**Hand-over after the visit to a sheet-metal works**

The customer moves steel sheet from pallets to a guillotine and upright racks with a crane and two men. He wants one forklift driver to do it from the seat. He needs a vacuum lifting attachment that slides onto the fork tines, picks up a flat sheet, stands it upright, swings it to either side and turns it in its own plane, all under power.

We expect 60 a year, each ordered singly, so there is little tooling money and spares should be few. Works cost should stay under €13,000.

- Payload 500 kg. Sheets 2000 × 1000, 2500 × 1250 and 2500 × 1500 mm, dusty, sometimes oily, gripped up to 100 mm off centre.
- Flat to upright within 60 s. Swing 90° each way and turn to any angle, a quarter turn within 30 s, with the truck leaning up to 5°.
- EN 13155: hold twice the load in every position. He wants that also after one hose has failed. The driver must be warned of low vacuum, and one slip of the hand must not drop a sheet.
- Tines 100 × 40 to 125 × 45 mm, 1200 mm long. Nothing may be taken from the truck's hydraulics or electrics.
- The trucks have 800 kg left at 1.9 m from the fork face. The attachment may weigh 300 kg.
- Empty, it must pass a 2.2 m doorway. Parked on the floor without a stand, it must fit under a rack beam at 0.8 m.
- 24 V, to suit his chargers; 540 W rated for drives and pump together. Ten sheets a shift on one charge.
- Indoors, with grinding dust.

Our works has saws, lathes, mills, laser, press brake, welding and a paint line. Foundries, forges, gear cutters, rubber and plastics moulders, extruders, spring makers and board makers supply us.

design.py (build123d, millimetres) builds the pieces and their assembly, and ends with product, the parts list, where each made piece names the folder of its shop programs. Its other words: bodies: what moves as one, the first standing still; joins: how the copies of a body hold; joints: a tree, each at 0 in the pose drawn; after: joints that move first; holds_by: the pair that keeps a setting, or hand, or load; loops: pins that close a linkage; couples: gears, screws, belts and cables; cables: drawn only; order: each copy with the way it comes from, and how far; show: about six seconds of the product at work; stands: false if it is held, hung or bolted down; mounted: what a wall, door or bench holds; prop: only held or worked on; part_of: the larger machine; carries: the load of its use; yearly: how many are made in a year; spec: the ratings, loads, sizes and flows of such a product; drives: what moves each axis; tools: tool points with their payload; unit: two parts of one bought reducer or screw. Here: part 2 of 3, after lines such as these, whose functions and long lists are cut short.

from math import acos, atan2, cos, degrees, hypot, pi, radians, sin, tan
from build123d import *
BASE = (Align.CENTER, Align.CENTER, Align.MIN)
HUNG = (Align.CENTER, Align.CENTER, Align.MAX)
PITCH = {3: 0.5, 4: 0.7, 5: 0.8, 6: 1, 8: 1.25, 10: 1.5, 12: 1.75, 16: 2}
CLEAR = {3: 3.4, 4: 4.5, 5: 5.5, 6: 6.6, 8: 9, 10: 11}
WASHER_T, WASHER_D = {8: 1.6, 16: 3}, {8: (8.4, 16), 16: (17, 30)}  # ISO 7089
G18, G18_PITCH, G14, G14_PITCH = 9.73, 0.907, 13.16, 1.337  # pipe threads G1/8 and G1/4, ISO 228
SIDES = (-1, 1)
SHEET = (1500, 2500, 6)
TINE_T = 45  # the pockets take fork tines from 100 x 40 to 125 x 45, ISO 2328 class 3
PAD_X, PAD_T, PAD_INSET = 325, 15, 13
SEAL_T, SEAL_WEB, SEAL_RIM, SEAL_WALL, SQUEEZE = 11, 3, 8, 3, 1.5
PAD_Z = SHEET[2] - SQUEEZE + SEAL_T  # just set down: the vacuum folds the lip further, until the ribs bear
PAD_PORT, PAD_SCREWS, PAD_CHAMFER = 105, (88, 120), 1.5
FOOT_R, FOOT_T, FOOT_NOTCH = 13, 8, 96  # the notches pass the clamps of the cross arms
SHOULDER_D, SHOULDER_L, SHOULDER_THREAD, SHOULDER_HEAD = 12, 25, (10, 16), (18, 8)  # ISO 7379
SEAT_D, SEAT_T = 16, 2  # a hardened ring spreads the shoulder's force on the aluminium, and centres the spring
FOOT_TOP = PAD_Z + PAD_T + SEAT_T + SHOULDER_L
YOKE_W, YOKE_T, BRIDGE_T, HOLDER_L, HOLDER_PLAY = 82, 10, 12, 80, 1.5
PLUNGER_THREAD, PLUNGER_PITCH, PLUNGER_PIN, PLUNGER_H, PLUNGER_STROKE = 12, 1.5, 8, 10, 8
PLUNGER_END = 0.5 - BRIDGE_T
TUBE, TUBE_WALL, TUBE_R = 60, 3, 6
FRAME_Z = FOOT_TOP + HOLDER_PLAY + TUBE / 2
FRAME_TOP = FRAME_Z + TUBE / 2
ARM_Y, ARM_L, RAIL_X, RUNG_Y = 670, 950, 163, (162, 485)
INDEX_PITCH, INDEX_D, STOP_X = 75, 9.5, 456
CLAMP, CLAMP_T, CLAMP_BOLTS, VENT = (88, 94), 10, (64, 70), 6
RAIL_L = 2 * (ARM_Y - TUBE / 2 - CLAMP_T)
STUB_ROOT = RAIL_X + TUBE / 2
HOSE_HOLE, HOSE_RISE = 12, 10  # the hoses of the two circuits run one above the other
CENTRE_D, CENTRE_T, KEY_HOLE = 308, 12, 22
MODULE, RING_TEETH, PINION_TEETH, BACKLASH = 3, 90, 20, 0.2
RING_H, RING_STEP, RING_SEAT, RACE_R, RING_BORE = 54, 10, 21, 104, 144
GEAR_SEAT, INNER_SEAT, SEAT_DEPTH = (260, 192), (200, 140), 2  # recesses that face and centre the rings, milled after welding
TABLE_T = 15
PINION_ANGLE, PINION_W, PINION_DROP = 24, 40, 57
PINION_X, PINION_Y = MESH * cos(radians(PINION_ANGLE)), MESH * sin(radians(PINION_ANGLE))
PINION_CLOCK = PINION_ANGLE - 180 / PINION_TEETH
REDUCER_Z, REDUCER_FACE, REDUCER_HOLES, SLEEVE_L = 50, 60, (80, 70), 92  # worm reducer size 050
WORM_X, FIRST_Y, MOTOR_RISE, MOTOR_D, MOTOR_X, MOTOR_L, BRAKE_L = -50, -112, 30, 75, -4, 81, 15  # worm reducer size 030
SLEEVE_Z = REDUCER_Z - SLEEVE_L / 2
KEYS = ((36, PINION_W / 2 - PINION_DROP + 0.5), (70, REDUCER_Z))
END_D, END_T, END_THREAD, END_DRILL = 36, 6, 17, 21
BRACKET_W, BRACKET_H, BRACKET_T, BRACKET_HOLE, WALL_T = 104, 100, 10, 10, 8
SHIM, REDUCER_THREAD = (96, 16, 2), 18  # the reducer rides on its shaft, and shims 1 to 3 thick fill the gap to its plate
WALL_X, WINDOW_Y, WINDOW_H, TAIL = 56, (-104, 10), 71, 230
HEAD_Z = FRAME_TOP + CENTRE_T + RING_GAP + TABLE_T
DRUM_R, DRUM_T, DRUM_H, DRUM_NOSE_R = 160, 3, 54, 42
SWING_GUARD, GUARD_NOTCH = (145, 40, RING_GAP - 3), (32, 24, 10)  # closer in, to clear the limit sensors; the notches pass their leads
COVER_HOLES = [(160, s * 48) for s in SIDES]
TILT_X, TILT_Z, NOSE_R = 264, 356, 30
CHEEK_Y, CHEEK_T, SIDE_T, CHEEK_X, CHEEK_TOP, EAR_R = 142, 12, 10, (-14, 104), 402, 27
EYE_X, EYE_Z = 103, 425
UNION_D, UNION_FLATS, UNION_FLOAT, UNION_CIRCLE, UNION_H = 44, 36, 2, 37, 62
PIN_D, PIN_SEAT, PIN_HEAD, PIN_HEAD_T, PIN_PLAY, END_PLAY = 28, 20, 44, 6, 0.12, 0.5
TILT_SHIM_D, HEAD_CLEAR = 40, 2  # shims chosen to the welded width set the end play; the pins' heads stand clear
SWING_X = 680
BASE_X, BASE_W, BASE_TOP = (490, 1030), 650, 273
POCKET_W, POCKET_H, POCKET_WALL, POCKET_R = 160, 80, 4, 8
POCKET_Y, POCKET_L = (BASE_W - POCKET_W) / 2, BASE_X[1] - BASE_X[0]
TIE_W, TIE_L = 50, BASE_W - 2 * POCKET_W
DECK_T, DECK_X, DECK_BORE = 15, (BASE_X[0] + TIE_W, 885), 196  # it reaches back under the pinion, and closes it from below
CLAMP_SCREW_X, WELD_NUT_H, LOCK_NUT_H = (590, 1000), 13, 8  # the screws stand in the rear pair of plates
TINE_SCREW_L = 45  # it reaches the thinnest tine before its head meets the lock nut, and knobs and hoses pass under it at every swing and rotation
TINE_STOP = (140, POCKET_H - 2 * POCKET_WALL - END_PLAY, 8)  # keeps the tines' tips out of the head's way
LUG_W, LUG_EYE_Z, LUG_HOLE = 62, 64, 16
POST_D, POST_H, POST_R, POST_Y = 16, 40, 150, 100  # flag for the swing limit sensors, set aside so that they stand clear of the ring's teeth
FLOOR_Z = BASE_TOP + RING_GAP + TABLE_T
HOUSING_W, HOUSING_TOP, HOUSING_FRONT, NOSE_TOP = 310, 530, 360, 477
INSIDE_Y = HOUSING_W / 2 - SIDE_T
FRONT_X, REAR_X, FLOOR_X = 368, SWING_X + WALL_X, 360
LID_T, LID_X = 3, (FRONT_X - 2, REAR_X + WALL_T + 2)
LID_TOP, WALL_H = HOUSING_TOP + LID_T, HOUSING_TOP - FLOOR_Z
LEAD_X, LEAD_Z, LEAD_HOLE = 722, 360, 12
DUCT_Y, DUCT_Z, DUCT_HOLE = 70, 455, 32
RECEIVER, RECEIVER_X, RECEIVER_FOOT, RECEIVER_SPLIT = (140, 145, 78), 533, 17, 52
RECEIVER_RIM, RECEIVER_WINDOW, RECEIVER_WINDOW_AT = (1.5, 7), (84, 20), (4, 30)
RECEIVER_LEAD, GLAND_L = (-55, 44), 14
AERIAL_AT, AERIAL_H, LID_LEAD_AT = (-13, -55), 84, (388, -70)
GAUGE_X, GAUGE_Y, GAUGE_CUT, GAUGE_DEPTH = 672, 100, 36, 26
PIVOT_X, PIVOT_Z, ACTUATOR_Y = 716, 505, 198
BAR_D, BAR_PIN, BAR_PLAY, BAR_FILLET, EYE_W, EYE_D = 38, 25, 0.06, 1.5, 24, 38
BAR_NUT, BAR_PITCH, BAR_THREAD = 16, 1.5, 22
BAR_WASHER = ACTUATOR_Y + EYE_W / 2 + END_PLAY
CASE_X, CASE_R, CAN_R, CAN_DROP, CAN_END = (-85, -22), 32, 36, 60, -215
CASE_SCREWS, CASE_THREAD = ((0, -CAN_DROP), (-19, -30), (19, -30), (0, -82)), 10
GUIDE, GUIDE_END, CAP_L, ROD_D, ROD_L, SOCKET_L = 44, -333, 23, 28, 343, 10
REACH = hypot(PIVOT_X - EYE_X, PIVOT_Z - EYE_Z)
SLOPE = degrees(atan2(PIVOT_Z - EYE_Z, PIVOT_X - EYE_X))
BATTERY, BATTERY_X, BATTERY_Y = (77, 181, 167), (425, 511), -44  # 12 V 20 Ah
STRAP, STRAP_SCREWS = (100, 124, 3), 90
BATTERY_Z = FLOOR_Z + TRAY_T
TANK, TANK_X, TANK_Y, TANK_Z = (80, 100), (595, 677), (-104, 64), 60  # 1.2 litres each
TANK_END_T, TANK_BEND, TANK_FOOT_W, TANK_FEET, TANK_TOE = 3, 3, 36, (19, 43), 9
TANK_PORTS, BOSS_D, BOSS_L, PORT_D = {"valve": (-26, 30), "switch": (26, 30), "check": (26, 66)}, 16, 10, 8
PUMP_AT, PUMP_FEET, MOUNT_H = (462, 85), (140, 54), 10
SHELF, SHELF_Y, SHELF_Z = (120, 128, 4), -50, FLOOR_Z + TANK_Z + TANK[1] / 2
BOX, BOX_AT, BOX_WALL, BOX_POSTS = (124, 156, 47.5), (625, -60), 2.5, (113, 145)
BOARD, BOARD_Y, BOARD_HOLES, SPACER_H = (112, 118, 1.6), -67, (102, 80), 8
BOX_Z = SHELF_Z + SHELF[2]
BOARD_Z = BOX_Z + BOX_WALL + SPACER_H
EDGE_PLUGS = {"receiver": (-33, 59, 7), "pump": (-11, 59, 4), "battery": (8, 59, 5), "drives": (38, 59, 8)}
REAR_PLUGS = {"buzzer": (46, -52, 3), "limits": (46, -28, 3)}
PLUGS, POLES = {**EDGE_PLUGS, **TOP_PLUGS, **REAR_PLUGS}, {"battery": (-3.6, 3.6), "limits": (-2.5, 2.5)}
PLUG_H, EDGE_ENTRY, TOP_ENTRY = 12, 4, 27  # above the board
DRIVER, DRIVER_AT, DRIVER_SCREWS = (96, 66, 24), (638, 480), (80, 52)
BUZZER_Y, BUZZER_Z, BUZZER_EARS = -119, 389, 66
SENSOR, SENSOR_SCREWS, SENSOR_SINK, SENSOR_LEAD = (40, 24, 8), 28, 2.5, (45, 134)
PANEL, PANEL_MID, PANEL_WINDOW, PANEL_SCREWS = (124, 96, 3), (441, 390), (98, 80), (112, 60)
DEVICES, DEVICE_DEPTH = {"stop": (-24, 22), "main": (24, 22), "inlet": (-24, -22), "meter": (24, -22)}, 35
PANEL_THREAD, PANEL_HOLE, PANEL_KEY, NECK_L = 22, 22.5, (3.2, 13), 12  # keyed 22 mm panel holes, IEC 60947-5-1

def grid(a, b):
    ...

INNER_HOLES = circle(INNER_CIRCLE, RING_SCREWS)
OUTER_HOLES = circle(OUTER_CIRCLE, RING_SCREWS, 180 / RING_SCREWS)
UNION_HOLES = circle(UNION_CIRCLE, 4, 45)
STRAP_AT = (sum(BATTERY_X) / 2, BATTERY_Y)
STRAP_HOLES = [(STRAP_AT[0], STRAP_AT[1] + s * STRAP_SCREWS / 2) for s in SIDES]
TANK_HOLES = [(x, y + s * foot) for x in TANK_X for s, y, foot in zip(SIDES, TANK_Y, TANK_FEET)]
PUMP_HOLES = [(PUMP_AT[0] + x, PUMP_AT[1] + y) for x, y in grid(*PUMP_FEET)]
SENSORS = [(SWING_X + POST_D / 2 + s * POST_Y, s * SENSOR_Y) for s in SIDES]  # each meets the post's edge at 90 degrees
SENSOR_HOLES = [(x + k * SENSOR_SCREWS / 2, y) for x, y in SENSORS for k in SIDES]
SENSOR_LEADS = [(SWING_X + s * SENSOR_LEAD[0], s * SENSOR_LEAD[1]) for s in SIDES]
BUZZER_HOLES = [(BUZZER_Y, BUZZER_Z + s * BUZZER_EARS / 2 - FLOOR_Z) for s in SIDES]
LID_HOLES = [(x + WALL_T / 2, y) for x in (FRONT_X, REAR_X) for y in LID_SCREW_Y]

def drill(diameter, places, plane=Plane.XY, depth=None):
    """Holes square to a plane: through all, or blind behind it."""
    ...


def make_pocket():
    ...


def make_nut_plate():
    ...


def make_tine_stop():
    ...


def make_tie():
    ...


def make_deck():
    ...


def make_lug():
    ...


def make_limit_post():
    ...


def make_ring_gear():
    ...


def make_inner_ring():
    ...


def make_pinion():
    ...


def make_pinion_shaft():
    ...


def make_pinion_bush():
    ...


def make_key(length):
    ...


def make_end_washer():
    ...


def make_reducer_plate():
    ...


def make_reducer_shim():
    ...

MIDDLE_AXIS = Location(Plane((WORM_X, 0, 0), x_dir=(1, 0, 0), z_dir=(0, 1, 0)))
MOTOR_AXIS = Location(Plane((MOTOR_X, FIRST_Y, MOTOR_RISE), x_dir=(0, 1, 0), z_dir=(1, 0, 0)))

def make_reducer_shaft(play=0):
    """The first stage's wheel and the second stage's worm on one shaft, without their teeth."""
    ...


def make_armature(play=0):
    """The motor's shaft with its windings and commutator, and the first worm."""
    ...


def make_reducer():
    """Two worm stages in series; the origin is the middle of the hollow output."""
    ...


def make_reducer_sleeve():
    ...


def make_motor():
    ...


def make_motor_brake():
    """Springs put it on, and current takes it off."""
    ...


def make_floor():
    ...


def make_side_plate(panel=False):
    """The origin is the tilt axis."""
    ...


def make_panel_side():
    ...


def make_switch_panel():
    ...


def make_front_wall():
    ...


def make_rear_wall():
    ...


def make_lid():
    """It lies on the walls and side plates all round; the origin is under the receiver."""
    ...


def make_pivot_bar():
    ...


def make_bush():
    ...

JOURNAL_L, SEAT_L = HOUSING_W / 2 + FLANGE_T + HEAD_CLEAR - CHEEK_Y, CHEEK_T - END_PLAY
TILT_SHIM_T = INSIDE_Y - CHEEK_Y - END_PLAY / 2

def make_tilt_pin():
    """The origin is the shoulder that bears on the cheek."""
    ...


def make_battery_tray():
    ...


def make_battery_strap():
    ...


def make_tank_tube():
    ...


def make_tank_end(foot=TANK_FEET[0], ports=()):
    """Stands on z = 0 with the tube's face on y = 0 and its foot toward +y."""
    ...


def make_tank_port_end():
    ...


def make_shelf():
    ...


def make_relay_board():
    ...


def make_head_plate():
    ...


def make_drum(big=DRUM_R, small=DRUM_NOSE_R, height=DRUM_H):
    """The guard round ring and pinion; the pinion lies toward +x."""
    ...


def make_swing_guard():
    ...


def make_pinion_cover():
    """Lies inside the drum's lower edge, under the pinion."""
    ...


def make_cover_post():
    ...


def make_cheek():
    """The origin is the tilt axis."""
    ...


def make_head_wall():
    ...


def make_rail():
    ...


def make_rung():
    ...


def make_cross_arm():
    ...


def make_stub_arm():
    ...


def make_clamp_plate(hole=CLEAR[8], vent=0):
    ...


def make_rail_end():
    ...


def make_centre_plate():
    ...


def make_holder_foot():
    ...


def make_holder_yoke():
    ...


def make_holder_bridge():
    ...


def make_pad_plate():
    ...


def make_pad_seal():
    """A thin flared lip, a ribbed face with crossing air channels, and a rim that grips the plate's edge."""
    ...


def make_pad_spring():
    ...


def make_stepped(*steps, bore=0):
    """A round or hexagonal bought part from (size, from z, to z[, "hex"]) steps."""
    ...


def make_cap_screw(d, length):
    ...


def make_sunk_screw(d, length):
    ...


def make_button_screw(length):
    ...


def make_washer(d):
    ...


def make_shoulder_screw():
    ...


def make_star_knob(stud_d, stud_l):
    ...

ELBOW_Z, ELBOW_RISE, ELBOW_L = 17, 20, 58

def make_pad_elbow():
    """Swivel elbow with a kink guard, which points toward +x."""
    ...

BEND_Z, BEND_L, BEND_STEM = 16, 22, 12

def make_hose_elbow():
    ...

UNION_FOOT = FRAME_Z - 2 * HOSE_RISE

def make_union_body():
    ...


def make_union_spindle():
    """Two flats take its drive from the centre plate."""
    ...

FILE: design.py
def make_actuator_case():
    """The origin is the rear eye; the rod leaves toward -x."""
    with BuildPart() as case:
        with BuildSketch(Plane.YZ.offset(CASE_X[0])):
            Circle(CASE_R)
            with Locations((0, -CAN_DROP)):
                Circle(CAN_R)
            Polygon((-CASE_R, 0), (-CAN_R, -CAN_DROP), (CAN_R, -CAN_DROP), (CASE_R, 0), align=None)
        extrude(amount=CASE_X[1] - CASE_X[0])
        fillet(case.edges().group_by(Axis.X)[-1], 7)
        with BuildSketch(Plane.YZ.offset(CAN_END)):
            with Locations((0, -CAN_DROP)):
                RectangleRounded(2 * CAN_R - 2, 2 * CAN_R - 2, 26)
        extrude(amount=CASE_X[0] - CAN_END)
        fillet(case.edges().group_by(Axis.X)[0], 6)
        with Locations((CAN_END + 16, 0, -20)):
            Box(14, GUIDE + 10, 28)
        with Locations(*[(CASE_X[0] - 20, 0, -CAN_DROP + z) for z in (-8, 8)]):
            Box(80, 2 * CAN_R + 2, 3)
        drill(5, CASE_SCREWS, Plane.YZ.offset(CASE_X[1]), CASE_THREAD)
        drill(ROD_D + 0.2, [(0, 0)], Plane.YZ.offset(CASE_X[1] - SOCKET_L - 2), -CAN_END)
        add([make_actuator_tube(), make_actuator_eye()], mode=Mode.SUBTRACT)
    return case.part


def make_eye(neck):
    """A bushed eye with a neck toward +x, chamfered to clear the fillet on its bar."""
    bore = BAR_PIN / 2 + 0.05
    with BuildPart() as eye:
        with BuildSketch(Plane.XZ):
            Circle(EYE_D / 2)
            Rectangle(*neck, align=(Align.MIN, Align.CENTER))
            Circle(bore, mode=Mode.SUBTRACT)
        extrude(amount=EYE_W / 2, both=True)
        chamfer([e for e in eye.edges().filter_by(GeomType.CIRCLE) if abs(e.radius - bore) < 0.01], BAR_FILLET)
    return eye.part


def make_actuator_eye():
    with BuildPart() as eye:
        add(make_eye((-CASE_X[1], EYE_D - 8)), rotation=(0, 0, 180))
        with Locations(Plane.YZ.offset(CASE_X[1])):
            Cylinder(10, SOCKET_L, align=HUNG)
        with Locations((CASE_X[1] - SOCKET_L, 0, 0)):
            Box(SOCKET_L / 2, ROD_D, ROD_D, align=(Align.MIN, Align.CENTER, Align.CENTER))
    return eye.part


def make_actuator_tube():
    with BuildPart() as tube:
        with BuildSketch(Plane.YZ.offset(GUIDE_END - SOCKET_L)):
            RectangleRounded(GUIDE, GUIDE, 12)
            Circle(ROD_D / 2 + 0.1, mode=Mode.SUBTRACT)
        extrude(amount=CASE_X[0] - GUIDE_END + 2 * SOCKET_L)
        with BuildSketch(Plane.YZ.offset(GUIDE_END - SOCKET_L / 2), Plane.YZ.offset(CASE_X[0])):
            RectangleRounded(GUIDE, GUIDE, 12)
            RectangleRounded(GUIDE - 8, GUIDE - 8, 8, mode=Mode.SUBTRACT)
        extrude(amount=SOCKET_L / 2, mode=Mode.SUBTRACT)
    return tube.part


def make_actuator_cap():
    with BuildPart() as cap:
        with BuildSketch(Plane.YZ.offset(GUIDE_END)):
            RectangleRounded(GUIDE + 4, GUIDE + 4, 13)
            Circle(ROD_D / 2 + 0.1, mode=Mode.SUBTRACT)
        extrude(amount=-CAP_L)
        add(make_actuator_tube(), mode=Mode.SUBTRACT)
    return cap.part


def make_actuator_rod():
    """The origin is the rod's eye."""
    with BuildPart() as rod:
        with Locations(Plane.YZ.offset(20)):
            Cylinder(ROD_D / 2, ROD_L - 20, align=BASE)
        add(make_eye((22, 14)))
    return rod.part


def make_receiver_case():
    with BuildPart() as case:
        with BuildSketch(Plane.XY.offset(RECEIVER_FOOT)):
            RectangleRounded(*RECEIVER[:2], 12)
        extrude(amount=RECEIVER_SPLIT)
        fillet(case.edges().group_by(Axis.Z)[0], 7)
        add(make_stepped((10, -14, 0), (30, 0, 5), (22, 5, RECEIVER_FOOT)))
        with BuildSketch(Plane.YZ.offset(RECEIVER[0] / 2)):
            with Locations((RECEIVER_WINDOW_AT[0], RECEIVER_FOOT + RECEIVER_WINDOW_AT[1])):
                RectangleRounded(*RECEIVER_WINDOW, 3)
        extrude(amount=-1, mode=Mode.SUBTRACT)
        with Locations(Plane.YZ * Pos(RECEIVER_LEAD[0], RECEIVER_FOOT + RECEIVER_LEAD[1], -RECEIVER[0] / 2)):
            add(make_stepped((13, -5, 0, "hex"), (11, -GLAND_L, -5)))
    return case.part


def make_receiver_cover():
    with BuildPart() as cover:
        with BuildSketch():
            RectangleRounded(*RECEIVER[:2], 12)
        extrude(amount=RECEIVER[2] - RECEIVER_SPLIT)
        fillet(cover.edges().group_by(Axis.Z)[-1], 7)
        with BuildSketch():
            RectangleRounded(*[size + 2 * RECEIVER_RIM[0] for size in RECEIVER[:2]], 12 + RECEIVER_RIM[0])
        extrude(amount=RECEIVER_RIM[1])
    return cover.part


TERMINAL_Y = 78


def make_battery():
    with BuildPart() as battery:
        Box(*BATTERY, align=BASE)
        fillet(battery.edges().filter_by(Axis.Z), 4)
        fillet(battery.edges().group_by(Axis.Z)[0], 2)
        with Locations(*[(0, s * TERMINAL_Y, BATTERY[2]) for s in SIDES]):
            Box(BATTERY[0], 26, 12, align=HUNG, mode=Mode.SUBTRACT)
        with Locations(*[(0, s * TERMINAL_Y, BATTERY[2] - 12) for s in SIDES]):
            Box(12, 12, 10, align=BASE)
    return battery.part


PUMP_HEAD_X, PUMP_H, PUMP_INLET = 30, 108, (72, 9, 96)


def make_pump():
    """The twin inlets point toward +x."""
    with BuildPart() as pump:
        Box(PUMP_FEET[0] + 14, PUMP_FEET[1] + 14, 3, align=BASE)
        drill(CLEAR[4], grid(*PUMP_FEET))
        with Locations((PUMP_HEAD_X, 0, 3)):
            Box(60, 60, 72, align=BASE)
        with Locations(Plane.YZ * Pos(0, 36, 0)):
            Cylinder(29, 62, align=HUNG)
        with Locations((PUMP_HEAD_X, 0, 75)):
            Cylinder(33, PUMP_H - 75, align=BASE)
            with GridLocations(48, 48, 2, 2):
                Cylinder(7, PUMP_H - 78, align=BASE)
                Cylinder(3.5, PUMP_H - 75, align=BASE)
        with Locations(*[Plane.YZ * Pos(s * PUMP_INLET[1], PUMP_INLET[2], PUMP_HEAD_X) for s in SIDES]):
            Cylinder(5, PUMP_INLET[0] - PUMP_HEAD_X, align=BASE)
    return pump.part


VALVE_W, VALVE_OUT, COIL_Z = 26, 20, 47


def make_valve():
    """Screws in along z, with its two coils at the far end; the outlet faces +y."""
    with BuildPart() as valve:
        add(make_stepped((G18, -7, 0), (14, 0, 6, "hex")))
        with Locations((0, 0, VALVE_OUT)):
            Box(VALVE_W, VALVE_W, 28)
        with Locations((0, 0, COIL_Z)):
            Box(VALVE_W - 2, VALVE_W, 26)
        drill(G18, [(0, 0)], Plane((0, VALVE_W / 2, VALVE_OUT), z_dir=(0, 1, 0)), 9)
    return valve.part


FILTER_L, FILTER_TAP = 46, (14, 38)


def make_filter():
    """Screws in along z; the hose leaves at its end, and the gauge's tap faces +x."""
    with BuildPart() as cup:
        add(make_stepped((G18, -7, 0), (17, 0, 6, "hex"), (23, 6, 30), (14, 30, FILTER_L)))
        with Locations(Plane.YZ * Pos(0, FILTER_TAP[1], 0)):
            Cylinder(4, FILTER_TAP[0], align=BASE)
    return cup.part


CHECK_OUT, SWITCH_L = (14, 30), 34


def make_check_valve():
    """Screws in along z; its swivel elbow faces +y."""
    with BuildPart() as valve:
        add(make_stepped((G18, -7, 0), (14, 0, 22, "hex"), (12, 22, CHECK_OUT[1] + 6)))
        with Locations(Plane.XZ * Pos(0, CHECK_OUT[1], 0)):
            Cylinder(5, CHECK_OUT[0], align=HUNG)
    return valve.part


def make_gauge():
    with BuildPart() as gauge:
        Box(GAUGE_CUT + 8, GAUGE_CUT + 8, 2, align=BASE)
        Box(GAUGE_CUT - 0.4, GAUGE_CUT - 0.4, GAUGE_DEPTH, align=HUNG)
        drill(GAUGE_CUT - 2, [(0, 0)], Plane.XY.offset(2), 0.8)
    return gauge.part


def entry(name, pole=0):
    """Where a lead passes the control box's wall, looking outward."""
    x, y, z = BOX_AT[0] + PLUGS[name][0], BOARD_Y + PLUGS[name][1], BOARD_Z + BOARD[2] + (EDGE_ENTRY if name in EDGE_PLUGS else TOP_ENTRY)
    if name in REAR_PLUGS:
        return Plane((BOX_AT[0] + BOX[0] / 2, y + pole, z), z_dir=(1, 0, 0))
    return Plane((x + pole, BOX_AT[1] + BOX[1] / 2, z), z_dir=(0, 1, 0))


def make_control_box():
    with BuildPart() as box:
        with BuildSketch():
            RectangleRounded(*BOX[:2], 5)
        extrude(amount=BOX[2])
        with BuildSketch(Plane.XY.offset(BOX_WALL)):
            Rectangle(*[size - 2 * BOX_WALL for size in BOX[:2]])
            with GridLocations(*BOX_POSTS, 2, 2):
                Circle(5, mode=Mode.SUBTRACT)
        extrude(amount=BOX[2], mode=Mode.SUBTRACT)
        drill(4, grid(*BOX_POSTS), Plane.XY.offset(BOX[2]), 8)
        drill(CLEAR[3], [(x, y + BOARD_Y - BOX_AT[1]) for x, y in grid(*BOARD_HOLES)])
        for name, (_, _, d) in PLUGS.items():
            for pole in POLES.get(name, [0]):
                drill(d, [(0, 0)], Plane(Pos(-BOX_AT[0], -BOX_AT[1], -BOX_Z) * entry(name, pole).location), BOX_WALL)
    return box.part


def make_box_cover():
    with BuildPart() as cover:
        with BuildSketch():
            RectangleRounded(*BOX[:2], 5)
        extrude(amount=BOX_WALL)
        drill(CLEAR[4], grid(*BOX_POSTS))
    return cover.part


def make_motor_driver():
    """Its metal base passes its heat to the side plate."""
    with BuildPart() as driver:
        with BuildSketch():
            RectangleRounded(*DRIVER[:2], 4)
        extrude(amount=DRIVER[2])
        drill(4, grid(*DRIVER_SCREWS), Plane.XY.offset(8), 8)
    return driver.part


def make_buzzer():
    with BuildPart() as buzzer:
        with BuildSketch():
            SlotCenterToCenter(BUZZER_EARS, 12, rotation=90)
        extrude(amount=-8)
        Cylinder(16, 14, align=HUNG)
        drill(4, [(0, s * BUZZER_EARS / 2) for s in SIDES])
    return buzzer.part


def make_sensor():
    with BuildPart() as sensor:
        Box(*SENSOR, align=HUNG)
        with Locations(*[Pos(s * SENSOR_SCREWS / 2, 0, -SENSOR[2]) * Rot(180, 0, 0) for s in SIDES]):
            CounterBoreHole(CLEAR[4] / 2, 4.2, SENSOR_SINK)
    return sensor.part


def make_pillar(size, height, thread, stud, *is_hex):
    """A spacer or rubber mount with a stud below and a tapped hole above."""
    with BuildPart() as pillar:
        add(make_stepped((thread, -stud, 0), (size, 0, height, *is_hex)))
        drill(thread, [(0, 0)], Plane.XY.offset(height), 6)
    return pillar.part


def make_panel_part(*front):
    """A switch, socket or meter that goes in from outside, with a threaded neck for its ring nut."""
    return make_stepped((PANEL_THREAD, -NECK_L, 0), (PANEL_THREAD - 2, -DEVICE_DEPTH, -NECK_L), *front)


def make_grommet(hole, wall, bore):
    return make_stepped((hole + 1.6, -wall - 1.5, -wall), (hole, -wall, 0), (hole + 5, 0, 2), bore=bore)


def make_lid_grommet():
    """A sleeve above the lid grips the lead; below it the lead has room to bend."""
    with BuildPart() as grommet:
        add(make_grommet(LEAD_HOLE + 4, LID_T, 11))
        add(make_stepped((14, 2, 9), bore=PLUGS["receiver"][2]))
    return grommet.part


def make_sheet():
    with BuildPart() as sheet:
        Box(*SHEET, align=BASE)
    return sheet.part


# ---------------------------------------------------------------- places

X, Y, Z = Vector(1, 0, 0), Vector(0, 1, 0), Vector(0, 0, 1)


def aim(x, y, z, way, toward=None):
    """A place whose z axis points along way."""
    return Location(Plane((x, y, z), x_dir=toward, z_dir=way))


def along(x, y, z):
    """For an upright plate that runs along x; its thickness goes toward -y."""
    return aim(x, y, z, -Y, X)


def across(x, y, z):
    """For an upright plate that runs along y; its thickness goes toward +x."""
    return aim(x, y, z, X, Y)


TABLES = [Pos(SWING_X, 0, FLOOR_Z), Pos(0, 0, HEAD_Z)]
GUARDS = [table * Pos(0, 0, -TABLE_T) * Rot(0, 0, PINION_ANGLE) for table in TABLES]
RINGS = [table * Pos(0, 0, SEAT_DEPTH - TABLE_T - RING_H) for table in TABLES]
SHAFTS = [table * Pos(PINION_X, PINION_Y, 0) * Rot(0, 0, PINION_CLOCK) for table in TABLES]
REDUCERS = [table * Pos(PINION_X, PINION_Y, REDUCER_Z) for table in TABLES]
SHAFT_CAPS = [shaft * end for shaft in SHAFTS for end in (aim(0, 0, -PINION_DROP, -Z), Pos(0, 0, SLEEVE_Z + SLEEVE_L))]
PIN_CAPS = [aim(TILT_X, s * (CHEEK_Y - CHEEK_T), TILT_Z, -s * Y) for s in SIDES]
ACTUATORS = [Pos(PIVOT_X, s * ACTUATOR_Y, PIVOT_Z) * Rot(0, -SLOPE, 0) for s in SIDES]
BAR_ENDS = [aim(x, s * BAR_WASHER, z, s * Y) for x, z in ((PIVOT_X, PIVOT_Z), (EYE_X, EYE_Z)) for s in SIDES]
CLAMPS = [(r * RAIL_X, s) for s in SIDES for r in SIDES]
PAD_SPOTS = [(r, s) for s in (-1, 0, 1) for r in SIDES]
PADS = [Pos(r * PAD_X, s * ARM_Y, 0) * Rot(0, 0, 180 * ((s or r) > 0)) for r, s in PAD_SPOTS]
ELBOWS = [Pos(r * PAD_X, s * ARM_Y - (s or r) * PAD_PORT, PAD_Z + PAD_T) * Rot(0, 0, 90 + r * 90 + (30 * r * s if s else 50)) for r, s in PAD_SPOTS]
HOSE_ENDS = [(r, s) for s in SIDES for r in SIDES]  # the upper hose feeds the row at -x
HOSE_ELBOWS = {(r, s): aim(0, s * (RUNG_Y[1] + TUBE / 2 + 2), FRAME_Z - r * HOSE_RISE, s * Y, r * X) for r, s in HOSE_ENDS}
HOSE_WALLS = [(y, way, r, s) for y in RUNG_Y for way in SIDES for r, s in HOSE_ENDS]
TANK_FACE = TANK_Y[1] + TANK_END_T + BOSS_L
PORTS = {name: [aim(x + dx, TANK_FACE, FLOOR_Z + z, Y, -X) for x in TANK_X] for name, (dx, z) in TANK_PORTS.items()}
FILTERS = [place * aim(0, VALVE_W / 2, VALVE_OUT, Y, -X) for place in PORTS["valve"]]
PUMP_PLACE, BOARD_PLACE = Pos(*PUMP_AT, FLOOR_Z + MOUNT_H), Pos(BOX_AT[0], BOARD_Y, BOARD_Z)
DRIVER_PLACE = along(DRIVER_AT[0], INSIDE_Y, DRIVER_AT[1])
RECEIVER_Z = LID_TOP + RECEIVER_FOOT
PANEL_PLACE = along(PANEL_MID[0], HOUSING_W / 2 + PANEL[2], PANEL_MID[1])
PANEL_AT = {name: PANEL_PLACE * aim(x, z, 0, -Z) for name, (x, z) in DEVICES.items()}


# ---------------------------------------------------------------- leads and hoses


def run(body, d, *corners):
    """Points and directions along straight runs, bent at each corner to a radius of a little over three diameters."""
    corners = [Vector(*c) for c in corners]
    ways = [(b - a).normalized() for a, b in zip(corners, corners[1:])]
    points = [(corners[0], ways[0])]
    for corner, before, after in zip(corners[1:], ways, ways[1:]):
        back = 3.3 * d * tan(radians(before.get_angle(after)) / 2)
        points += [(corner - before * back, before), (corner + after * back, after)]
    return [[body, list(p), list(w)] for p, w in points + [(corners[-1], ways[-1])]]


def spot(body, place, point, way):
    start = (place * Pos(*point)).position
    return [body, list(start), list(((place * Pos(Vector(*point) + Vector(*way))).position - start).normalized())]


def tip(place, point, way, length):
    """The last straight of a lead, which leaves a part along way: the corner before it, and its end."""
    return [(place * Pos(Vector(*point) + way * k)).position for k in (length, 0)]


def plug(name, length, pole=0):
    """Through the control box's wall into a socket on the board."""
    wall = entry(name, pole)
    above = wall.origin - wall.z_dir * (wall.origin - (BOARD_PLACE * Pos(*PLUGS[name][:2])).position).dot(wall.z_dir)
    return [wall.origin + wall.z_dir * length, above] + ([] if name in EDGE_PLUGS else [above - Z * (TOP_ENTRY - PLUG_H)])


def terminal(k, end, way, length):
    return tip(Pos(BATTERY_X[k], BATTERY_Y + end * TERMINAL_Y, BATTERY_Z + BATTERY[2] - 6), way * 6, way, length)


def device(name, way, length):
    return tip(Pos(PANEL_AT[name].position - Y * (DEVICE_DEPTH - 5)), way * (PANEL_THREAD / 2 - 1), way, length)


def output(side, height, length):
    return tip(DRIVER_PLACE, (side * DRIVER[0] / 2, height, DRIVER[2] / 2), side * X, length)


def gauge(k, offset, length):
    return tip(Pos(GAUGE_X + offset, SIDES[k] * (GAUGE_Y - GAUGE_CUT / 2 + 0.2), LID_TOP - GAUGE_DEPTH + 10), (0, 0, 0), -SIDES[k] * Y, length)


def duct(y, z, length):
    return tip(Pos(FRONT_X - 8, DUCT_Y + y, DUCT_Z + z), (0, 0, 0), X, length)


def lead(d, *runs, finish="black rubber"):
    return {"d": d, "finish": finish, "through": [point for part in runs for point in part]}


def inside(d, start, end, *corners):
    return run("housing", d, *start[::-1], *corners, *end)


def wire(d, start, end, *corners, finish="black rubber"):
    return lead(d, inside(d, start, end, *corners), finish=finish)


HOSE, HOSE_D, RED = "#f1ece6 plastic", 8, "red rubber"
COIL_R, COIL_TURNS, ARCH_R, ARCH_Z, ARCH_Y, ARCH_LEAN = 17, 12, 114, FRAME_Z - 60, 552, 50


def pad_end(k, length=ELBOW_L):
    rise = (cos(radians(ELBOW_RISE)), 0, sin(radians(ELBOW_RISE)))
    return spot(f"pad {k + 1}", ELBOWS[k], (length * rise[0], 0, ELBOW_Z + length * rise[2]), [-v for v in rise])


def coil(r, s):
    """A coiled hose that arches over a rail, from an elbow on the rung to an outer pad."""
    def at(t):
        arch, turn = radians(152 - 100 * t), 2 * pi * COIL_TURNS * t
        out = ARCH_R - COIL_R * sin(turn)
        return Vector(r * (RAIL_X + out * cos(arch)), s * (ARCH_Y - ARCH_LEAN * t - COIL_R * cos(turn)), ARCH_Z + out * sin(arch))
    steps = [k / (4 * COIL_TURNS) for k in range(4 * COIL_TURNS + 1)]
    turns = [["frame", list(at(t)), list((at(t + 1e-4) - at(t)).normalized())] for t in steps]
    return lead(HOSE_D, [spot("frame", HOSE_ELBOWS[r, s], (BEND_L, 0, BEND_Z), X)], turns, [pad_end(PAD_SPOTS.index((r, s)))], finish=HOSE)


def actuator_lead(s, length, end, *corners):
    body, place = ("left actuator", "right actuator")[s > 0], ACTUATORS[s > 0]
    loop = [spot(body, place, (CAN_END, 0, -CAN_DROP + 18), (-1, 0, 0)), spot(body, place, (CAN_END - 30, 0, -CAN_DROP - 14), (0, 0, -1))]
    wall = [(LEAD_X, s * (INSIDE_Y - length), LEAD_Z), (LEAD_X, s * 184, LEAD_Z), (570, s * 184, LEAD_Z - 8)]
    return lead(6, loop, inside(6, wall, end, *corners))


def supply_hose(k, start, length, *corners):
    """From a filter, through the front wall and the notch of the head, to the rotary union."""
    s = SIDES[k]
    outside = run("head", HOSE_D, (125, s * 14 + 8, CHEEK_TOP - 16), (0, s * 14, CHEEK_TOP - 12), (0, s * 14, HEAD_Z + UNION_H + 10))
    return lead(HOSE_D, inside(HOSE_D, tip(FILTERS[k], (0, 0, FILTER_L), Z, start), duct(s * 5, 4, length), *corners), outside, finish=HOSE)


def middle_hose(r):
    """From the union, under a rail, with a loop for the holder's travel."""
    low, high = UNION_FOOT - 27, FRAME_Z + 16
    loop = run("frame", HOSE_D, (r * 12, 0, UNION_FOOT), (r * 12, 0, low), (r * 212, -r * 236, low), (r * 216, -r * 240, high), (r * 224, -r * 212, high))
    return lead(HOSE_D, loop, [pad_end(PAD_SPOTS.index((r, 0)))], finish=HOSE)


def rung_hose(r, s):
    return lead(HOSE_D, run("frame", HOSE_D, (0, s * UNION_FLATS / 2, FRAME_Z - r * HOSE_RISE), (HOSE_ELBOWS[r, s] * Pos(0, 0, -BEND_STEM)).position), finish=HOSE)


def motor_gland(k):
    return (REDUCERS[k] * Pos(MOTOR_X + 12, FIRST_Y, MOTOR_RISE - MOTOR_D / 2)).position


def receiver_lead():
    gland = Vector(RECEIVER_X - RECEIVER[0] / 2 - GLAND_L, RECEIVER_LEAD[0], RECEIVER_Z + RECEIVER_LEAD[1])
    end, level = plug("receiver", 30), LID_TOP - 18.5
    over = [(*LID_LEAD_AT, LID_TOP + 20), (*LID_LEAD_AT, level), (end[0].X, -30, level), (end[0].X, end[0].Y, level)]
    return wire(7, [(345, -64, 604), gland], end, *over)


def swing_lead(end, *corners):
    """Under the motor, and in through the window of the rear wall."""
    gland, y, z = motor_gland(0), WINDOW_Y[0] + 12, FLOOR_Z + 12
    return wire(6, [(REAR_X - 9, y, z), (gland.X - 16, y, z), (gland.X, gland.Y, z), gland], end, *corners)


def rotation_lead(length, end, *corners):
    gland = motor_gland(1) + Z * MOTOR_D
    return lead(6, run("head", 6, gland, (gland.X, gland.Y, 345), (205, -10, 372)), inside(6, duct(0, -6, length), end, *corners))


def sensor_lead(k, rise, length, *corners):
    """From the sensor's end along the floor's underside, and up through the middle of its hole."""
    (x, y), z = SENSOR_LEADS[k], FLOOR_Z - TABLE_T - SENSOR[2] / 2
    start = [(x - SIDES[k] * 2, y, z), (SENSORS[k][0] - SIDES[k] * SENSOR[0] / 2, y, z)]
    return wire(3, start, plug("limits", length, POLES["limits"][k]), (x, y, FLOOR_Z + rise), *corners)


def straight_to_driver(name):
    end = plug(name, 0)
    return wire(PLUGS[name][2], [(end[0].X, INSIDE_Y - DRIVER[2], end[0].Z)], end[1:])


def cables():
    coil_top = lambda k, length: tip(PORTS["valve"][k], (0, VALVE_W / 2, COIL_Z), Y, length)
    switch = lambda k, length: tip(PORTS["switch"][k], (0, 0, SWITCH_L), Z, length)
    check = lambda k, length: tip(PORTS["check"][k], (0, *CHECK_OUT), Y, length)
    inlet = lambda s, length: tip(PUMP_PLACE, (PUMP_INLET[0], s * PUMP_INLET[1], PUMP_INLET[2]), X, length)
    tap = lambda k, length: tip(FILTERS[k], (FILTER_TAP[0], 0, FILTER_TAP[1]), X, length)
    # The ways inside the housing
    return [
        wire(5, terminal(0, -1, X, 0)[1:], terminal(1, -1, -X, 0)[1:]),
        straight_to_driver("drives"), straight_to_driver("signals"), receiver_lead(),
        wire(5, terminal(0, 1, Y, 7), device("main", Z, 26), finish=RED),
        wire(5, device("main", X, 64), plug("battery", 40, POLES["battery"][1]), finish=RED),
        wire(5, terminal(1, 1, Y, 19), plug("battery", 31, POLES["battery"][0])),
        wire(3, terminal(0, 1, -X, 6), device("inlet", -X, 10), (389, 67, 493), finish=RED),
        wire(3, terminal(1, 1, -X, 6), device("inlet", X, 9), (465, 77, 490)),
        wire(4, device("stop", Z, 40), plug("stop", 13)), wire(3, device("meter", X, 36), plug("meter", 38)),
        wire(4, tip(PUMP_PLACE, (-40, 0, 65), Z, 7), plug("pump", 23), (464, 60, 460)),
        wire(4, coil_top(0, 39), plug("valve A", 29)), wire(4, coil_top(1, 27), plug("valve B", 30)),
        wire(3, switch(0, 14), plug("switch A", 81)), wire(3, switch(1, 19), plug("switch B", 4), (656, 58, 467)),
        wire(3, gauge(0, -10, 86), plug("gauge A", 17)), wire(3, gauge(1, -10, 4), plug("gauge B", 4)),
        sensor_lead(0, 22, 11, (702, -134, 372)), sensor_lead(1, 10, 10, (702, 134, 348), (702, 134, 370), (733, 20, 421)),
        wire(3, tip(across(REAR_X - 14, BUZZER_Y, BUZZER_Z), (0, 0, 0), -Z, 9), plug("buzzer", 9)),
        swing_lead(output(1, -4, 32)), rotation_lead(26, output(-1, -10, 61)),
        actuator_lead(-1, 7, output(1, -15, 45)), actuator_lead(1, 26, output(1, -26, 17)),
        wire(6, inlet(1, 4), check(0, 16), (579, 107, 445), finish=HOSE), wire(6, inlet(-1, 82), check(1, 19), finish=HOSE),
        supply_hose(0, 20, 20, (526, 70, 463)), supply_hose(1, 38, 20),
        wire(4, tap(0, 7), gauge(0, 10, 136), finish=HOSE), wire(4, tap(1, 14), gauge(1, 10, 20), finish=HOSE),
        *[rung_hose(r, s) for r, s in HOSE_ENDS],
        *[middle_hose(r) for r in SIDES],
        *[coil(r, s) for r, s in HOSE_ENDS],
    ]


# ---------------------------------------------------------------- assembly

if __name__ == "__main__":
    pocket, tie, lug = make_pocket(), make_tie(), make_lug()
    ring_gear, inner_ring, pinion, shaft = make_ring_gear(), make_inner_ring(), make_pinion(), make_pinion_shaft()
    short_key, long_key, end_washer = make_key(KEYS[0][0]), make_key(KEYS[1][0]), make_end_washer()
    reducer_plate, reducer, sleeve, motor = make_reducer_plate(), make_reducer(), make_reducer_sleeve(), make_motor()
    reducer_shim, pinion_bush, brake, cover_post = make_reducer_shim(), make_pinion_bush(), make_motor_brake(), make_cover_post()
    middle_shaft, armature = make_reducer_shaft(), make_armature()
    bar, bush, tilt_pin, cheek = make_pivot_bar(), make_bush(), make_tilt_pin(), make_cheek()
    case, eye, rod = make_actuator_case(), make_actuator_eye(), make_actuator_rod()
    guide, cap, case_screw = make_actuator_tube(), make_actuator_cap(), make_stepped((5, 1 - CASE_THREAD, 0), (9, 0, 2))
    rail, rung, stub, arm, rail_end, clamp = make_rail(), make_rung(), make_stub_arm(), make_cross_arm(), make_rail_end(), make_clamp_plate()
    foot, yoke, bridge = make_holder_foot(), make_holder_yoke(), make_holder_bridge()
    pad_plate, pad_seal, spring, elbow, hose_elbow = make_pad_plate(), make_pad_seal(), make_pad_spring(), make_pad_elbow(), make_hose_elbow()
    plunger = make_stepped((PLUNGER_THREAD, PLUNGER_END, 0), (17, 0, 8, "hex"), (14, 8, PLUNGER_H), bore=PLUNGER_PIN + 0.1)
    plunger_knob, stop_knob, shoulder_screw = make_star_knob(PLUNGER_PIN, PLUNGER_H - PLUNGER_END + PLUNGER_STROKE), make_star_knob(6, 12), make_shoulder_screw()
    tank_tube, valve, line_filter, battery, sensor = make_tank_tube(), make_valve(), make_filter(), make_battery(), make_sensor()
    tank_end, tank_port_end, check_valve, vacuum_gauge = make_tank_end(), make_tank_port_end(), make_check_valve(), make_gauge()
    vacuum_switch = make_stepped((G18, -7, 0), (22, 0, 14, "hex"), (21, 14, SWITCH_L))
    mount, spacer, grommet = make_pillar(14, MOUNT_H, 4, 8), make_pillar(5.5, SPACER_H, 3, 6, "hex"), make_grommet(LEAD_HOLE, SIDE_T, 6)
    hose_grommet, boss = make_grommet(HOSE_HOLE, TUBE_WALL, HOSE_D + 1), make_stepped((BOSS_D, 0, BOSS_L), bore=G18)
    nipple = make_stepped((8, -5, 0), (10, 0, 4, "hex"), (5, 4, 6), (6.5, 6, 10))
    weld_nut, tine_screw = make_stepped((24, 0, WELD_NUT_H, "hex"), bore=16), make_stepped((16, -TINE_SCREW_L, 0), (24, 0, 10, "hex"))
    nut_plate, tine_stop, lock_nut, arm_nut = make_nut_plate(), make_tine_stop(), make_stepped((24, 0, LOCK_NUT_H, "hex"), bore=16), make_stepped((10, 0, 5, "hex"), bore=6)
    clamp_bolt, reducer_bolt = make_stepped((8, -80, 0), (13, 0, 5.3, "hex")), make_stepped((8, -30, 0), (13, 0, 5.3, "hex"))
    bar_washer, bar_nut = make_washer(BAR_NUT), make_stepped((24, 0, 11, "hex"), (23, 11, 16), bore=BAR_NUT)
    reducer_washer, seat_washer, tilt_shim = make_washer(8), make_stepped((SEAT_D, 0, SEAT_T), bore=SHOULDER_THREAD[0]), make_stepped((TILT_SHIM_D, 0, TILT_SHIM_T), bore=PIN_D)
    strap_screw, ring_nut = make_cap_screw(8, 180), make_stepped((28, 0, 6), bore=PANEL_THREAD)
    inner_screw, outer_screw, end_screw = make_cap_screw(10, 45), make_cap_screw(10, 30), make_sunk_screw(8, 20)
    tank_screw, union_screw, board_screw = make_cap_screw(6, 12), make_cap_screw(5, 16), make_cap_screw(3, 6)
    short_screw, long_screw = make_button_screw(8), make_button_screw(16)
    pocket_z, pocket_floor, holder_top = BASE_TOP - POCKET_H / 2, BASE_TOP - POCKET_H + POCKET_WALL, FRAME_TOP + BRIDGE_T
    reducer_bolts = [place * across(REDUCER_FACE + SHIM[2] + BRACKET_T, y, z) for place in REDUCERS for y, z in grid(*REDUCER_HOLES)]
    pad_screws = [pad * Pos(x, y) for pad in PADS for x, y in grid(*PAD_SCREWS)]

    assembly = Compound(children=[
        *[Pos(BASE_X[0], s * POCKET_Y, pocket_z) * pocket for s in SIDES],  # Fork pocket
        *[Pos(x - s * TIE_W / 2, 0, pocket_z) * Rot(0, 0, 90) * tie for s, x in zip(SIDES, BASE_X)],  # Base tie
        Pos(SWING_X, 0, BASE_TOP) * make_deck(),  # Deck-1
        *[along(BASE_X[1] - LUG_W / 2, s * (BASE_W / 2 - POCKET_R - SIDE_T / 2) + SIDE_T / 2, BASE_TOP) * lug for s in SIDES],  # Chain lug
        Pos(SWING_X - POST_R, POST_Y, BASE_TOP) * make_limit_post(),  # Limit post-1
        *[Pos(x, s * POCKET_Y, pocket_floor) * nut_plate for x in CLAMP_SCREW_X for s in SIDES],  # Nut plate
        *[across(BASE_X[0] + TINE_STOP[2], s * POCKET_Y, pocket_floor) * tine_stop for s in SIDES],  # Tine stop
        *[aim(CLAMP_SCREW_X[0], s * POCKET_Y, pocket_floor, -Z) * weld_nut for s in SIDES],  # Weld nut
        *[aim(CLAMP_SCREW_X[1], s * POCKET_Y, pocket_floor, -Z) * lock_nut for s in SIDES],  # Lock nut
        *[aim(CLAMP_SCREW_X[1], s * POCKET_Y, BASE_TOP - POCKET_WALL - TINE_T - TINE_SCREW_L, -Z) * tine_screw for s in SIDES],  # Tine screw
        *[ring * ring_gear for ring in RINGS],  # Ring gear
        *[ring * inner_ring for ring in RINGS],  # Inner ring
        *[ring * aim(x, y, RING_SEAT, -Z) * inner_screw for ring in RINGS for x, y in INNER_HOLES],  # Inner ring screw
        *[ring * aim(x, y, SEAT_DEPTH - t, -Z) * outer_screw for ring, t in zip(RINGS, (DECK_T, CENTRE_T)) for x, y in OUTER_HOLES],  # Ring gear screw
        *[place * pinion_bush for place in SHAFTS],  # Pinion bush
        *[place * shaft for place in SHAFTS],  # Pinion shaft
        *[place * Pos(0, 0, -PINION_DROP) * pinion for place in SHAFTS],  # Pinion
        *[place * Pos(0, 0, KEYS[0][1]) * short_key for place in SHAFTS],  # Pinion key
        *[place * Pos(0, 0, KEYS[1][1]) * long_key for place in SHAFTS],  # Reducer key
        *[place * end_washer for place in SHAFT_CAPS + PIN_CAPS],  # End washer

        *[place * Pos(0, 0, END_T) * end_screw for place in SHAFT_CAPS + PIN_CAPS],  # End screw
        *[place * across(REDUCER_FACE + SHIM[2], 0, -REDUCER_Z) * reducer_plate for place in REDUCERS],  # Reducer plate
        *[place * across(REDUCER_FACE, 0, s * REDUCER_HOLES[1] / 2) * reducer_shim for place in REDUCERS for s in SIDES],  # Reducer shim
        *[place * reducer for place in REDUCERS],  # Worm reducer
        *[place * Pos(0, 0, REDUCER_Z) * sleeve for place in SHAFTS],  # Reducer output
        *[place * MIDDLE_AXIS * middle_shaft for place in REDUCERS],  # Reducer shaft
        *[place * MOTOR_AXIS * armature for place in REDUCERS],  # Armature
        *[place * MOTOR_AXIS * motor for place in REDUCERS],  # Motor
        *[place * MOTOR_AXIS * brake for place in REDUCERS],  # Motor brake
        *[place * reducer_washer for place in reducer_bolts],  # Reducer washer
        *[place * Pos(0, 0, WASHER_T[8]) * reducer_bolt for place in reducer_bolts],  # Reducer bolt
        TABLES[0] * make_floor(),  # Floor plate-1
        GUARDS[0] * Pos(0, 0, -SWING_GUARD[2]) * make_swing_guard(),  # Swing guard-1
        along(TILT_X, -INSIDE_Y, TILT_Z) * make_side_plate(),  # Side plate-1
        along(TILT_X, HOUSING_W / 2, TILT_Z) * make_panel_side(),  # Panel side plate-1
        across(FRONT_X, 0, FLOOR_Z) * make_front_wall(),  # Front wall-1
        across(REAR_X, 0, FLOOR_Z) * make_rear_wall(),  # Rear wall-1
        *[along(x, 0, z) * bar for x, z in ((PIVOT_X, PIVOT_Z), (EYE_X, EYE_Z))],  # Pivot bar
        *[aim(TILT_X, s * HOUSING_W / 2, TILT_Z, -s * Y) * bush for s in SIDES],  # Tilt bush
        *[aim(TILT_X, s * CHEEK_Y, TILT_Z, s * Y) * tilt_shim for s in SIDES],  # Tilt shim
        *[aim(TILT_X, s * CHEEK_Y, TILT_Z, s * Y, X) * tilt_pin for s in SIDES],  # Tilt pin
        *[aim(TILT_X, s * (CHEEK_Y + JOURNAL_L + PIN_HEAD_T), TILT_Z, s * Y) * nipple for s in SIDES],  # Grease nipple
        Pos(RECEIVER_X, 0, HOUSING_TOP) * make_lid(),  # Lid-1
        *[Pos(x, y, LID_TOP) * short_screw for x, y in LID_HOLES],  # Short screw
        *[Pos(x, y, FLOOR_Z + MOUNT_H + 3) * short_screw for x, y in PUMP_HOLES],  # Short screw
        *[Pos(BOX_AT[0] + x, BOX_AT[1] + y, BOX_Z + BOX[2] + BOX_WALL) * short_screw for x, y in grid(*BOX_POSTS)],  # Short screw
        *[PANEL_PLACE * aim(x, z, 0, -Z) * short_screw for x, z in grid(*PANEL_SCREWS)],  # Short screw
        *[GUARDS[1] * aim(x, y, -DRUM_H, -Z) * short_screw for x, y in COVER_HOLES],  # Short screw
        *[aim(x, y, FLOOR_Z - TABLE_T - SENSOR[2] + SENSOR_SINK, -Z) * long_screw for x, y in SENSOR_HOLES],  # Long screw
        *[across(REAR_X + WALL_T, y, FLOOR_Z + z) * long_screw for y, z in BUZZER_HOLES],  # Long screw
        *[DRIVER_PLACE * aim(x, z, -SIDE_T, -Z) * long_screw for x, z in grid(*DRIVER_SCREWS)],  # Long screw
        Pos(RECEIVER_X, 0, LID_TOP) * make_receiver_case(),  # Receiver case-1
        Pos(RECEIVER_X, 0, RECEIVER_Z + RECEIVER_SPLIT) * make_receiver_cover(),  # Receiver cover-1
        Pos(RECEIVER_X + AERIAL_AT[0], AERIAL_AT[1], RECEIVER_Z + RECEIVER[2]) * make_stepped((9, 0, 10, "hex"), (6, 10, 16), (9, 16, AERIAL_H)),  # Aerial-1
        aim(RECEIVER_X, 0, HOUSING_TOP, -Z) * make_stepped((16, 0, 8.4, "hex"), bore=10),  # Receiver nut-1
        *[Pos(GAUGE_X, s * GAUGE_Y, LID_TOP) * vacuum_gauge for s in SIDES],  # Vacuum gauge
        Pos(*LID_LEAD_AT, LID_TOP) * make_lid_grommet(),  # Lid grommet-1
        *[aim(LEAD_X, s * HOUSING_W / 2, LEAD_Z, s * Y) * grommet for s in SIDES],  # Lead grommet
        across(FRONT_X + WALL_T, DUCT_Y, DUCT_Z) * make_grommet(DUCT_HOLE, WALL_T, 26),  # Duct grommet-1
        PANEL_PLACE * make_switch_panel(),  # Switch panel-1
        PANEL_AT["stop"] * make_panel_part((30, 0, 8), (20, 8, 16), (40, 16, 28)),  # Stop button-1
        PANEL_AT["main"] * make_panel_part((32, 0, 6), (18, 6, 18)),  # Main breaker-1
        PANEL_AT["inlet"] * make_panel_part((32, 0, 5), (26, 5, 12)),  # Charging inlet-1
        PANEL_AT["meter"] * make_panel_part((32, 0, 4)),  # Battery meter-1
        *[place * aim(0, 0, -PANEL[2], -Z) * ring_nut for place in PANEL_AT.values()],  # Ring nut
        Pos(*STRAP_AT, FLOOR_Z) * make_battery_tray(),  # Battery tray-1
        *[Pos(x, BATTERY_Y, BATTERY_Z) * battery for x in BATTERY_X],  # Battery
        Pos(*STRAP_AT, BATTERY_Z + BATTERY[2]) * make_battery_strap(),  # Battery strap-1
        *[Pos(x, y, BATTERY_Z + BATTERY[2] + STRAP[2]) * strap_screw for x, y in STRAP_HOLES],  # Strap screw
        *[aim(x, TANK_Y[0], FLOOR_Z + TANK_Z, Z, Y) * tank_tube for x in TANK_X],  # Tank tube
        *[Pos(x, TANK_Y[0], FLOOR_Z) * Rot(0, 0, 180) * tank_end for x in TANK_X],  # Tank end
        *[Pos(x, TANK_Y[1], FLOOR_Z) * tank_port_end for x in TANK_X],  # Tank port end
        *[pair[k] * Pos(0, 0, -BOSS_L) * boss for k in (0, 1) for pair in PORTS.values()],  # Port socket
        Pos(BOX_AT[0], SHELF_Y, SHELF_Z) * make_shelf(),  # Shelf-1
        *[Pos(x, y, FLOOR_Z + TANK_END_T) * tank_screw for x, y in TANK_HOLES],  # Tank screw
        *[place * check_valve for place in PORTS["check"]],  # Check valve
        *[place * vacuum_switch for place in PORTS["switch"]],  # Vacuum switch
        *[place * valve for place in PORTS["valve"]],  # Release valve
        *[place * line_filter for place in FILTERS],  # Filter
        *[Pos(x, y, FLOOR_Z) * mount for x, y in PUMP_HOLES],  # Pump mount
        PUMP_PLACE * make_pump(),  # Vacuum pump-1
        Pos(*BOX_AT, BOX_Z) * make_control_box(),  # Control box-1
        *[BOARD_PLACE * Pos(x, y, -SPACER_H) * spacer for x, y in grid(*BOARD_HOLES)],  # Board spacer
        BOARD_PLACE * make_relay_board(),  # Relay board-1
        *[BOARD_PLACE * Pos(x, y, BOARD[2]) * board_screw for x, y in grid(*BOARD_HOLES)],  # Board screw
        Pos(*BOX_AT, BOX_Z + BOX[2]) * make_box_cover(),  # Box cover-1
        DRIVER_PLACE * make_motor_driver(),  # Motor driver-1
        across(REAR_X, BUZZER_Y, BUZZER_Z) * make_buzzer(),  # Buzzer-1
        *[Pos(x, y, FLOOR_Z - TABLE_T) * sensor for x, y in SENSORS],  # Limit sensor
        *[place * case for place in ACTUATORS],  # Actuator case
        *[place * across(CASE_X[1], y, z) * case_screw for place in ACTUATORS for y, z in CASE_SCREWS],  # Actuator screw
        *[place * eye for place in ACTUATORS],  # Actuator eye
        *[place * guide for place in ACTUATORS],  # Actuator tube
        *[place * cap for place in ACTUATORS],  # Actuator cap
        *[place * Pos(-REACH, 0, 0) * rod for place in ACTUATORS],  # Actuator rod
        *[place * bar_washer for place in BAR_ENDS],  # Bar washer
        *[place * Pos(0, 0, WASHER_T[BAR_NUT]) * bar_nut for place in BAR_ENDS],  # Bar nut
        TABLES[1] * make_head_plate(),  # Head plate-1
        GUARDS[1] * Pos(0, 0, -DRUM_H) * make_drum(),  # Ring guard-1
        *[GUARDS[1] * Pos(x, y, 0) * cover_post for x, y in COVER_HOLES],  # Cover post
        GUARDS[1] * Pos(0, 0, -DRUM_H) * make_pinion_cover(),  # Pinion cover-1
        *[along(TILT_X, y, TILT_Z) * cheek for y in (CHEEK_T - CHEEK_Y, CHEEK_Y)],  # Cheek
        across(WALL_X, 0, HEAD_Z) * make_head_wall(),  # Head wall-1
        TABLES[1] * make_union_body(),  # Union body-1
        TABLES[1] * make_union_spindle(),  # Union spindle-1
        *[TABLES[1] * Pos(x, y, 8) * union_screw for x, y in UNION_HOLES],  # Union screw
        Pos(0, 0, FRAME_TOP) * make_centre_plate(),  # Centre plate-1
        *[Pos(r * RAIL_X, 0, FRAME_Z) * Rot(0, 0, 90) * rail for r in SIDES],  # Rail
        *[Pos(0, s * y, FRAME_Z) * Rot(0, 0, 90 - s * 90) * rung for y in RUNG_Y for s in SIDES],  # Rung
        *[Pos(r * STUB_ROOT, 0, FRAME_Z) * Rot(0, 0, 90 - r * 90) * stub for r in SIDES],  # Stub arm
        *[aim(x, s * RAIL_L / 2, FRAME_Z, s * Y, X) * rail_end for x, s in CLAMPS],  # Rail end
        *[Pos(0, s * ARM_Y, FRAME_Z) * arm for s in SIDES],  # Cross arm
        *[aim(x, s * (ARM_Y + TUBE / 2), FRAME_Z, s * Y, X) * clamp for x, s in CLAMPS],  # Clamp plate
        *[aim(x + u, s * (ARM_Y + TUBE / 2 + CLAMP_T), FRAME_Z + v, s * Y, X) * clamp_bolt for x, s in CLAMPS for u, v in grid(*CLAMP_BOLTS)],  # Clamp bolt
        *[place * hose_elbow for place in HOSE_ELBOWS.values()],  # Hose elbow
        *[aim(0, s * (y + way * TUBE / 2), FRAME_Z - r * HOSE_RISE, s * way * Y) * hose_grommet for y, way, r, s in HOSE_WALLS],  # Hose grommet
        *[pad * Pos(0, 0, FOOT_TOP - FOOT_T) * foot for pad in PADS],  # Holder foot
        *[pad * across(x, 0, FOOT_TOP) * yoke for pad in PADS for x in (-HOLDER_L / 2, HOLDER_L / 2 - YOKE_T)],  # Holder yoke
        *[pad * Pos(0, 0, FRAME_TOP) * bridge for pad in PADS],  # Holder bridge
        *[pad * Pos(0, 0, holder_top) * plunger for pad in PADS],  # Index plunger
        *[pad * Pos(0, 0, holder_top + PLUNGER_H) * plunger_knob for pad in PADS],  # Plunger knob
        *[aim(r * STOP_X, s * ARM_Y, FRAME_TOP - TUBE_WALL, -Z) * arm_nut for r, s in PAD_SPOTS],  # Arm nut
        *[Pos(r * STOP_X, s * ARM_Y, FRAME_TOP) * stop_knob for r, s in PAD_SPOTS],  # Stop knob
        *[pad * Pos(0, 0, PAD_Z) * pad_plate for pad in PADS],  # Pad plate
        *[pad * Pos(0, 0, PAD_Z - SEAL_T) * pad_seal for pad in PADS],  # Pad seal
        *[place * Pos(0, 0, PAD_Z + PAD_T) * seat_washer for place in pad_screws],  # Seat washer
        *[place * Pos(0, 0, PAD_Z + PAD_T) * spring for place in pad_screws],  # Pad spring
        *[place * Pos(0, 0, FOOT_TOP) * shoulder_screw for place in pad_screws],  # Shoulder screw
        *[place * elbow for place in ELBOWS],  # Pad elbow
        make_sheet(),  # Steel sheet-1
    ])


# ---------------------------------------------------------------- product

YELLOW, ZINC, BLACK, STEEL = "#f7bb08 paint", "zinc steel", "black plastic", "structural steel S355"
SLEWING_RING = "four-point ball slewing ring 276 x 144 x 54, sealed, with two pilots, module 3, 90 outside teeth"
GEARMOTOR = "DC motor 24 V 120 W 1800 rpm with spring-applied brake 1 N m and two-stage worm gearbox 030/050, 600:1, 145 N m, 220 N m at starts, with thermal cut-out"
ACTUATOR = "linear actuator 24 V 240 W, 16 kN push and pull, holds 24 kN, stroke 240, 4.5 mm/s, self-locking lead screw with load brake, bushed eyes, two end switches, Hall pulses"
RADIO = "radio receiver 24 V 3 W, ten relay outputs, with foot and aerial"
UNION = "rotary union, two passages with three outlets each, for vacuum, 8 mm push-in ports"
PLUNGER = "index plunger M12 x 1.5, sprung pin 8, stroke 8, with star knob"
GEAR_RATIO = RING_TEETH / PINION_TEETH


def n(name, *numbers):
    """Copies of a piece: one number, or the first and the last."""
    return [f"{name}-{k}" for k in range(numbers[0], numbers[-1] + 1)]


def each(k, *names):
    return [f"{name}-{k}" for name in names]


def made(name, material=STEEL, finish=YELLOW, **more):
    return {name: {"folder": name.lower().replace(" ", "_"), "material": material, "finish": finish, **more}}


def bought(what, finish, material, grams, *threads):
    return {"bought": what, "finish": finish, "material": material, "grams": grams, **({"threads": list(threads)} if threads else {})}


def thread(d, start, end, male=False, pitch=None):
    start, end = [list(p) if isinstance(p, tuple) else [0, 0, p] for p in (start, end)]
    return {"male": male, "d": d, "pitch": pitch or PITCH[d], "from": start, "to": end}


def put(copies, way=None, travel=60):
    copies = [copies] if isinstance(copies, str) else copies
    return {"put": copies, "from": list(way), "travel": travel} if way else {"put": copies}


def put_by(copies, *moves):
    return {"put": copies, "path": [list(move) for move in moves]}


def group(name, way, travel, *steps):
    return [{"group": name, "steps": list(steps)}, put("@" + name, way, travel)]


def welds(one, *others):
    """MAG fillet welds."""
    return [[one, other, "weld"] for other in others]


def drive_steps(k):
    """Slewing ring, gearmotor and pinion shaft on the floor plate (1) or the head plate (2)."""
    key_way = (cos(radians(PINION_CLOCK)), sin(radians(PINION_CLOCK)), 0)
    return [put(f"Pinion bush-{k}", -Z, 30), put(each(k, "Inner ring", "Ring gear"), -Z, 80), put(n("Inner ring screw", 12 * k - 11, 12 * k), -Z, 70),
            put_by(each(k, "Worm reducer", "Reducer output", "Reducer shaft", "Armature", "Motor", "Motor brake"), Z * BRACKET_H, X * 220),
            *group(f"pinion shaft {k}", -Z, 180, put(f"Pinion shaft-{k}"), put(each(k, "Pinion key", "Reducer key"), key_way, 15), put(f"Pinion-{k}", -Z, 50),
                   put(f"End washer-{2 * k - 1}", -Z, 15), put(f"End screw-{2 * k - 1}", -Z, 30)),
            put(f"End washer-{2 * k}", Z, 15), put(f"End screw-{2 * k}", Z, 30),
            put(n("Reducer shim", 2 * k - 1, 2 * k), Y, 110), put(n("Reducer washer", 4 * k - 3, 4 * k), X, 15), put(n("Reducer bolt", 4 * k - 3, 4 * k), X, 35)]


def pad_steps(k):
    r = PAD_SPOTS[k - 1][0]
    return group(f"pad {k}", r * X, 260, put(f"Holder foot-{k}"), put(f"Holder yoke-{2 * k - 1}", Z), put(f"Holder bridge-{k}", Z), put(f"Holder yoke-{2 * k}", Z),
                 *group(f"pad plate {k}", -Z, 40, put(f"Pad plate-{k}"), put(f"Pad seal-{k}", -Z, 20), put(f"Pad elbow-{k}", Z, 20),
                        put(n("Seat washer", 4 * k - 3, 4 * k), Z, 15), put(n("Pad spring", 4 * k - 3, 4 * k), Z, 30)),
                 put(n("Shoulder screw", 4 * k - 3, 4 * k), Z, 50))
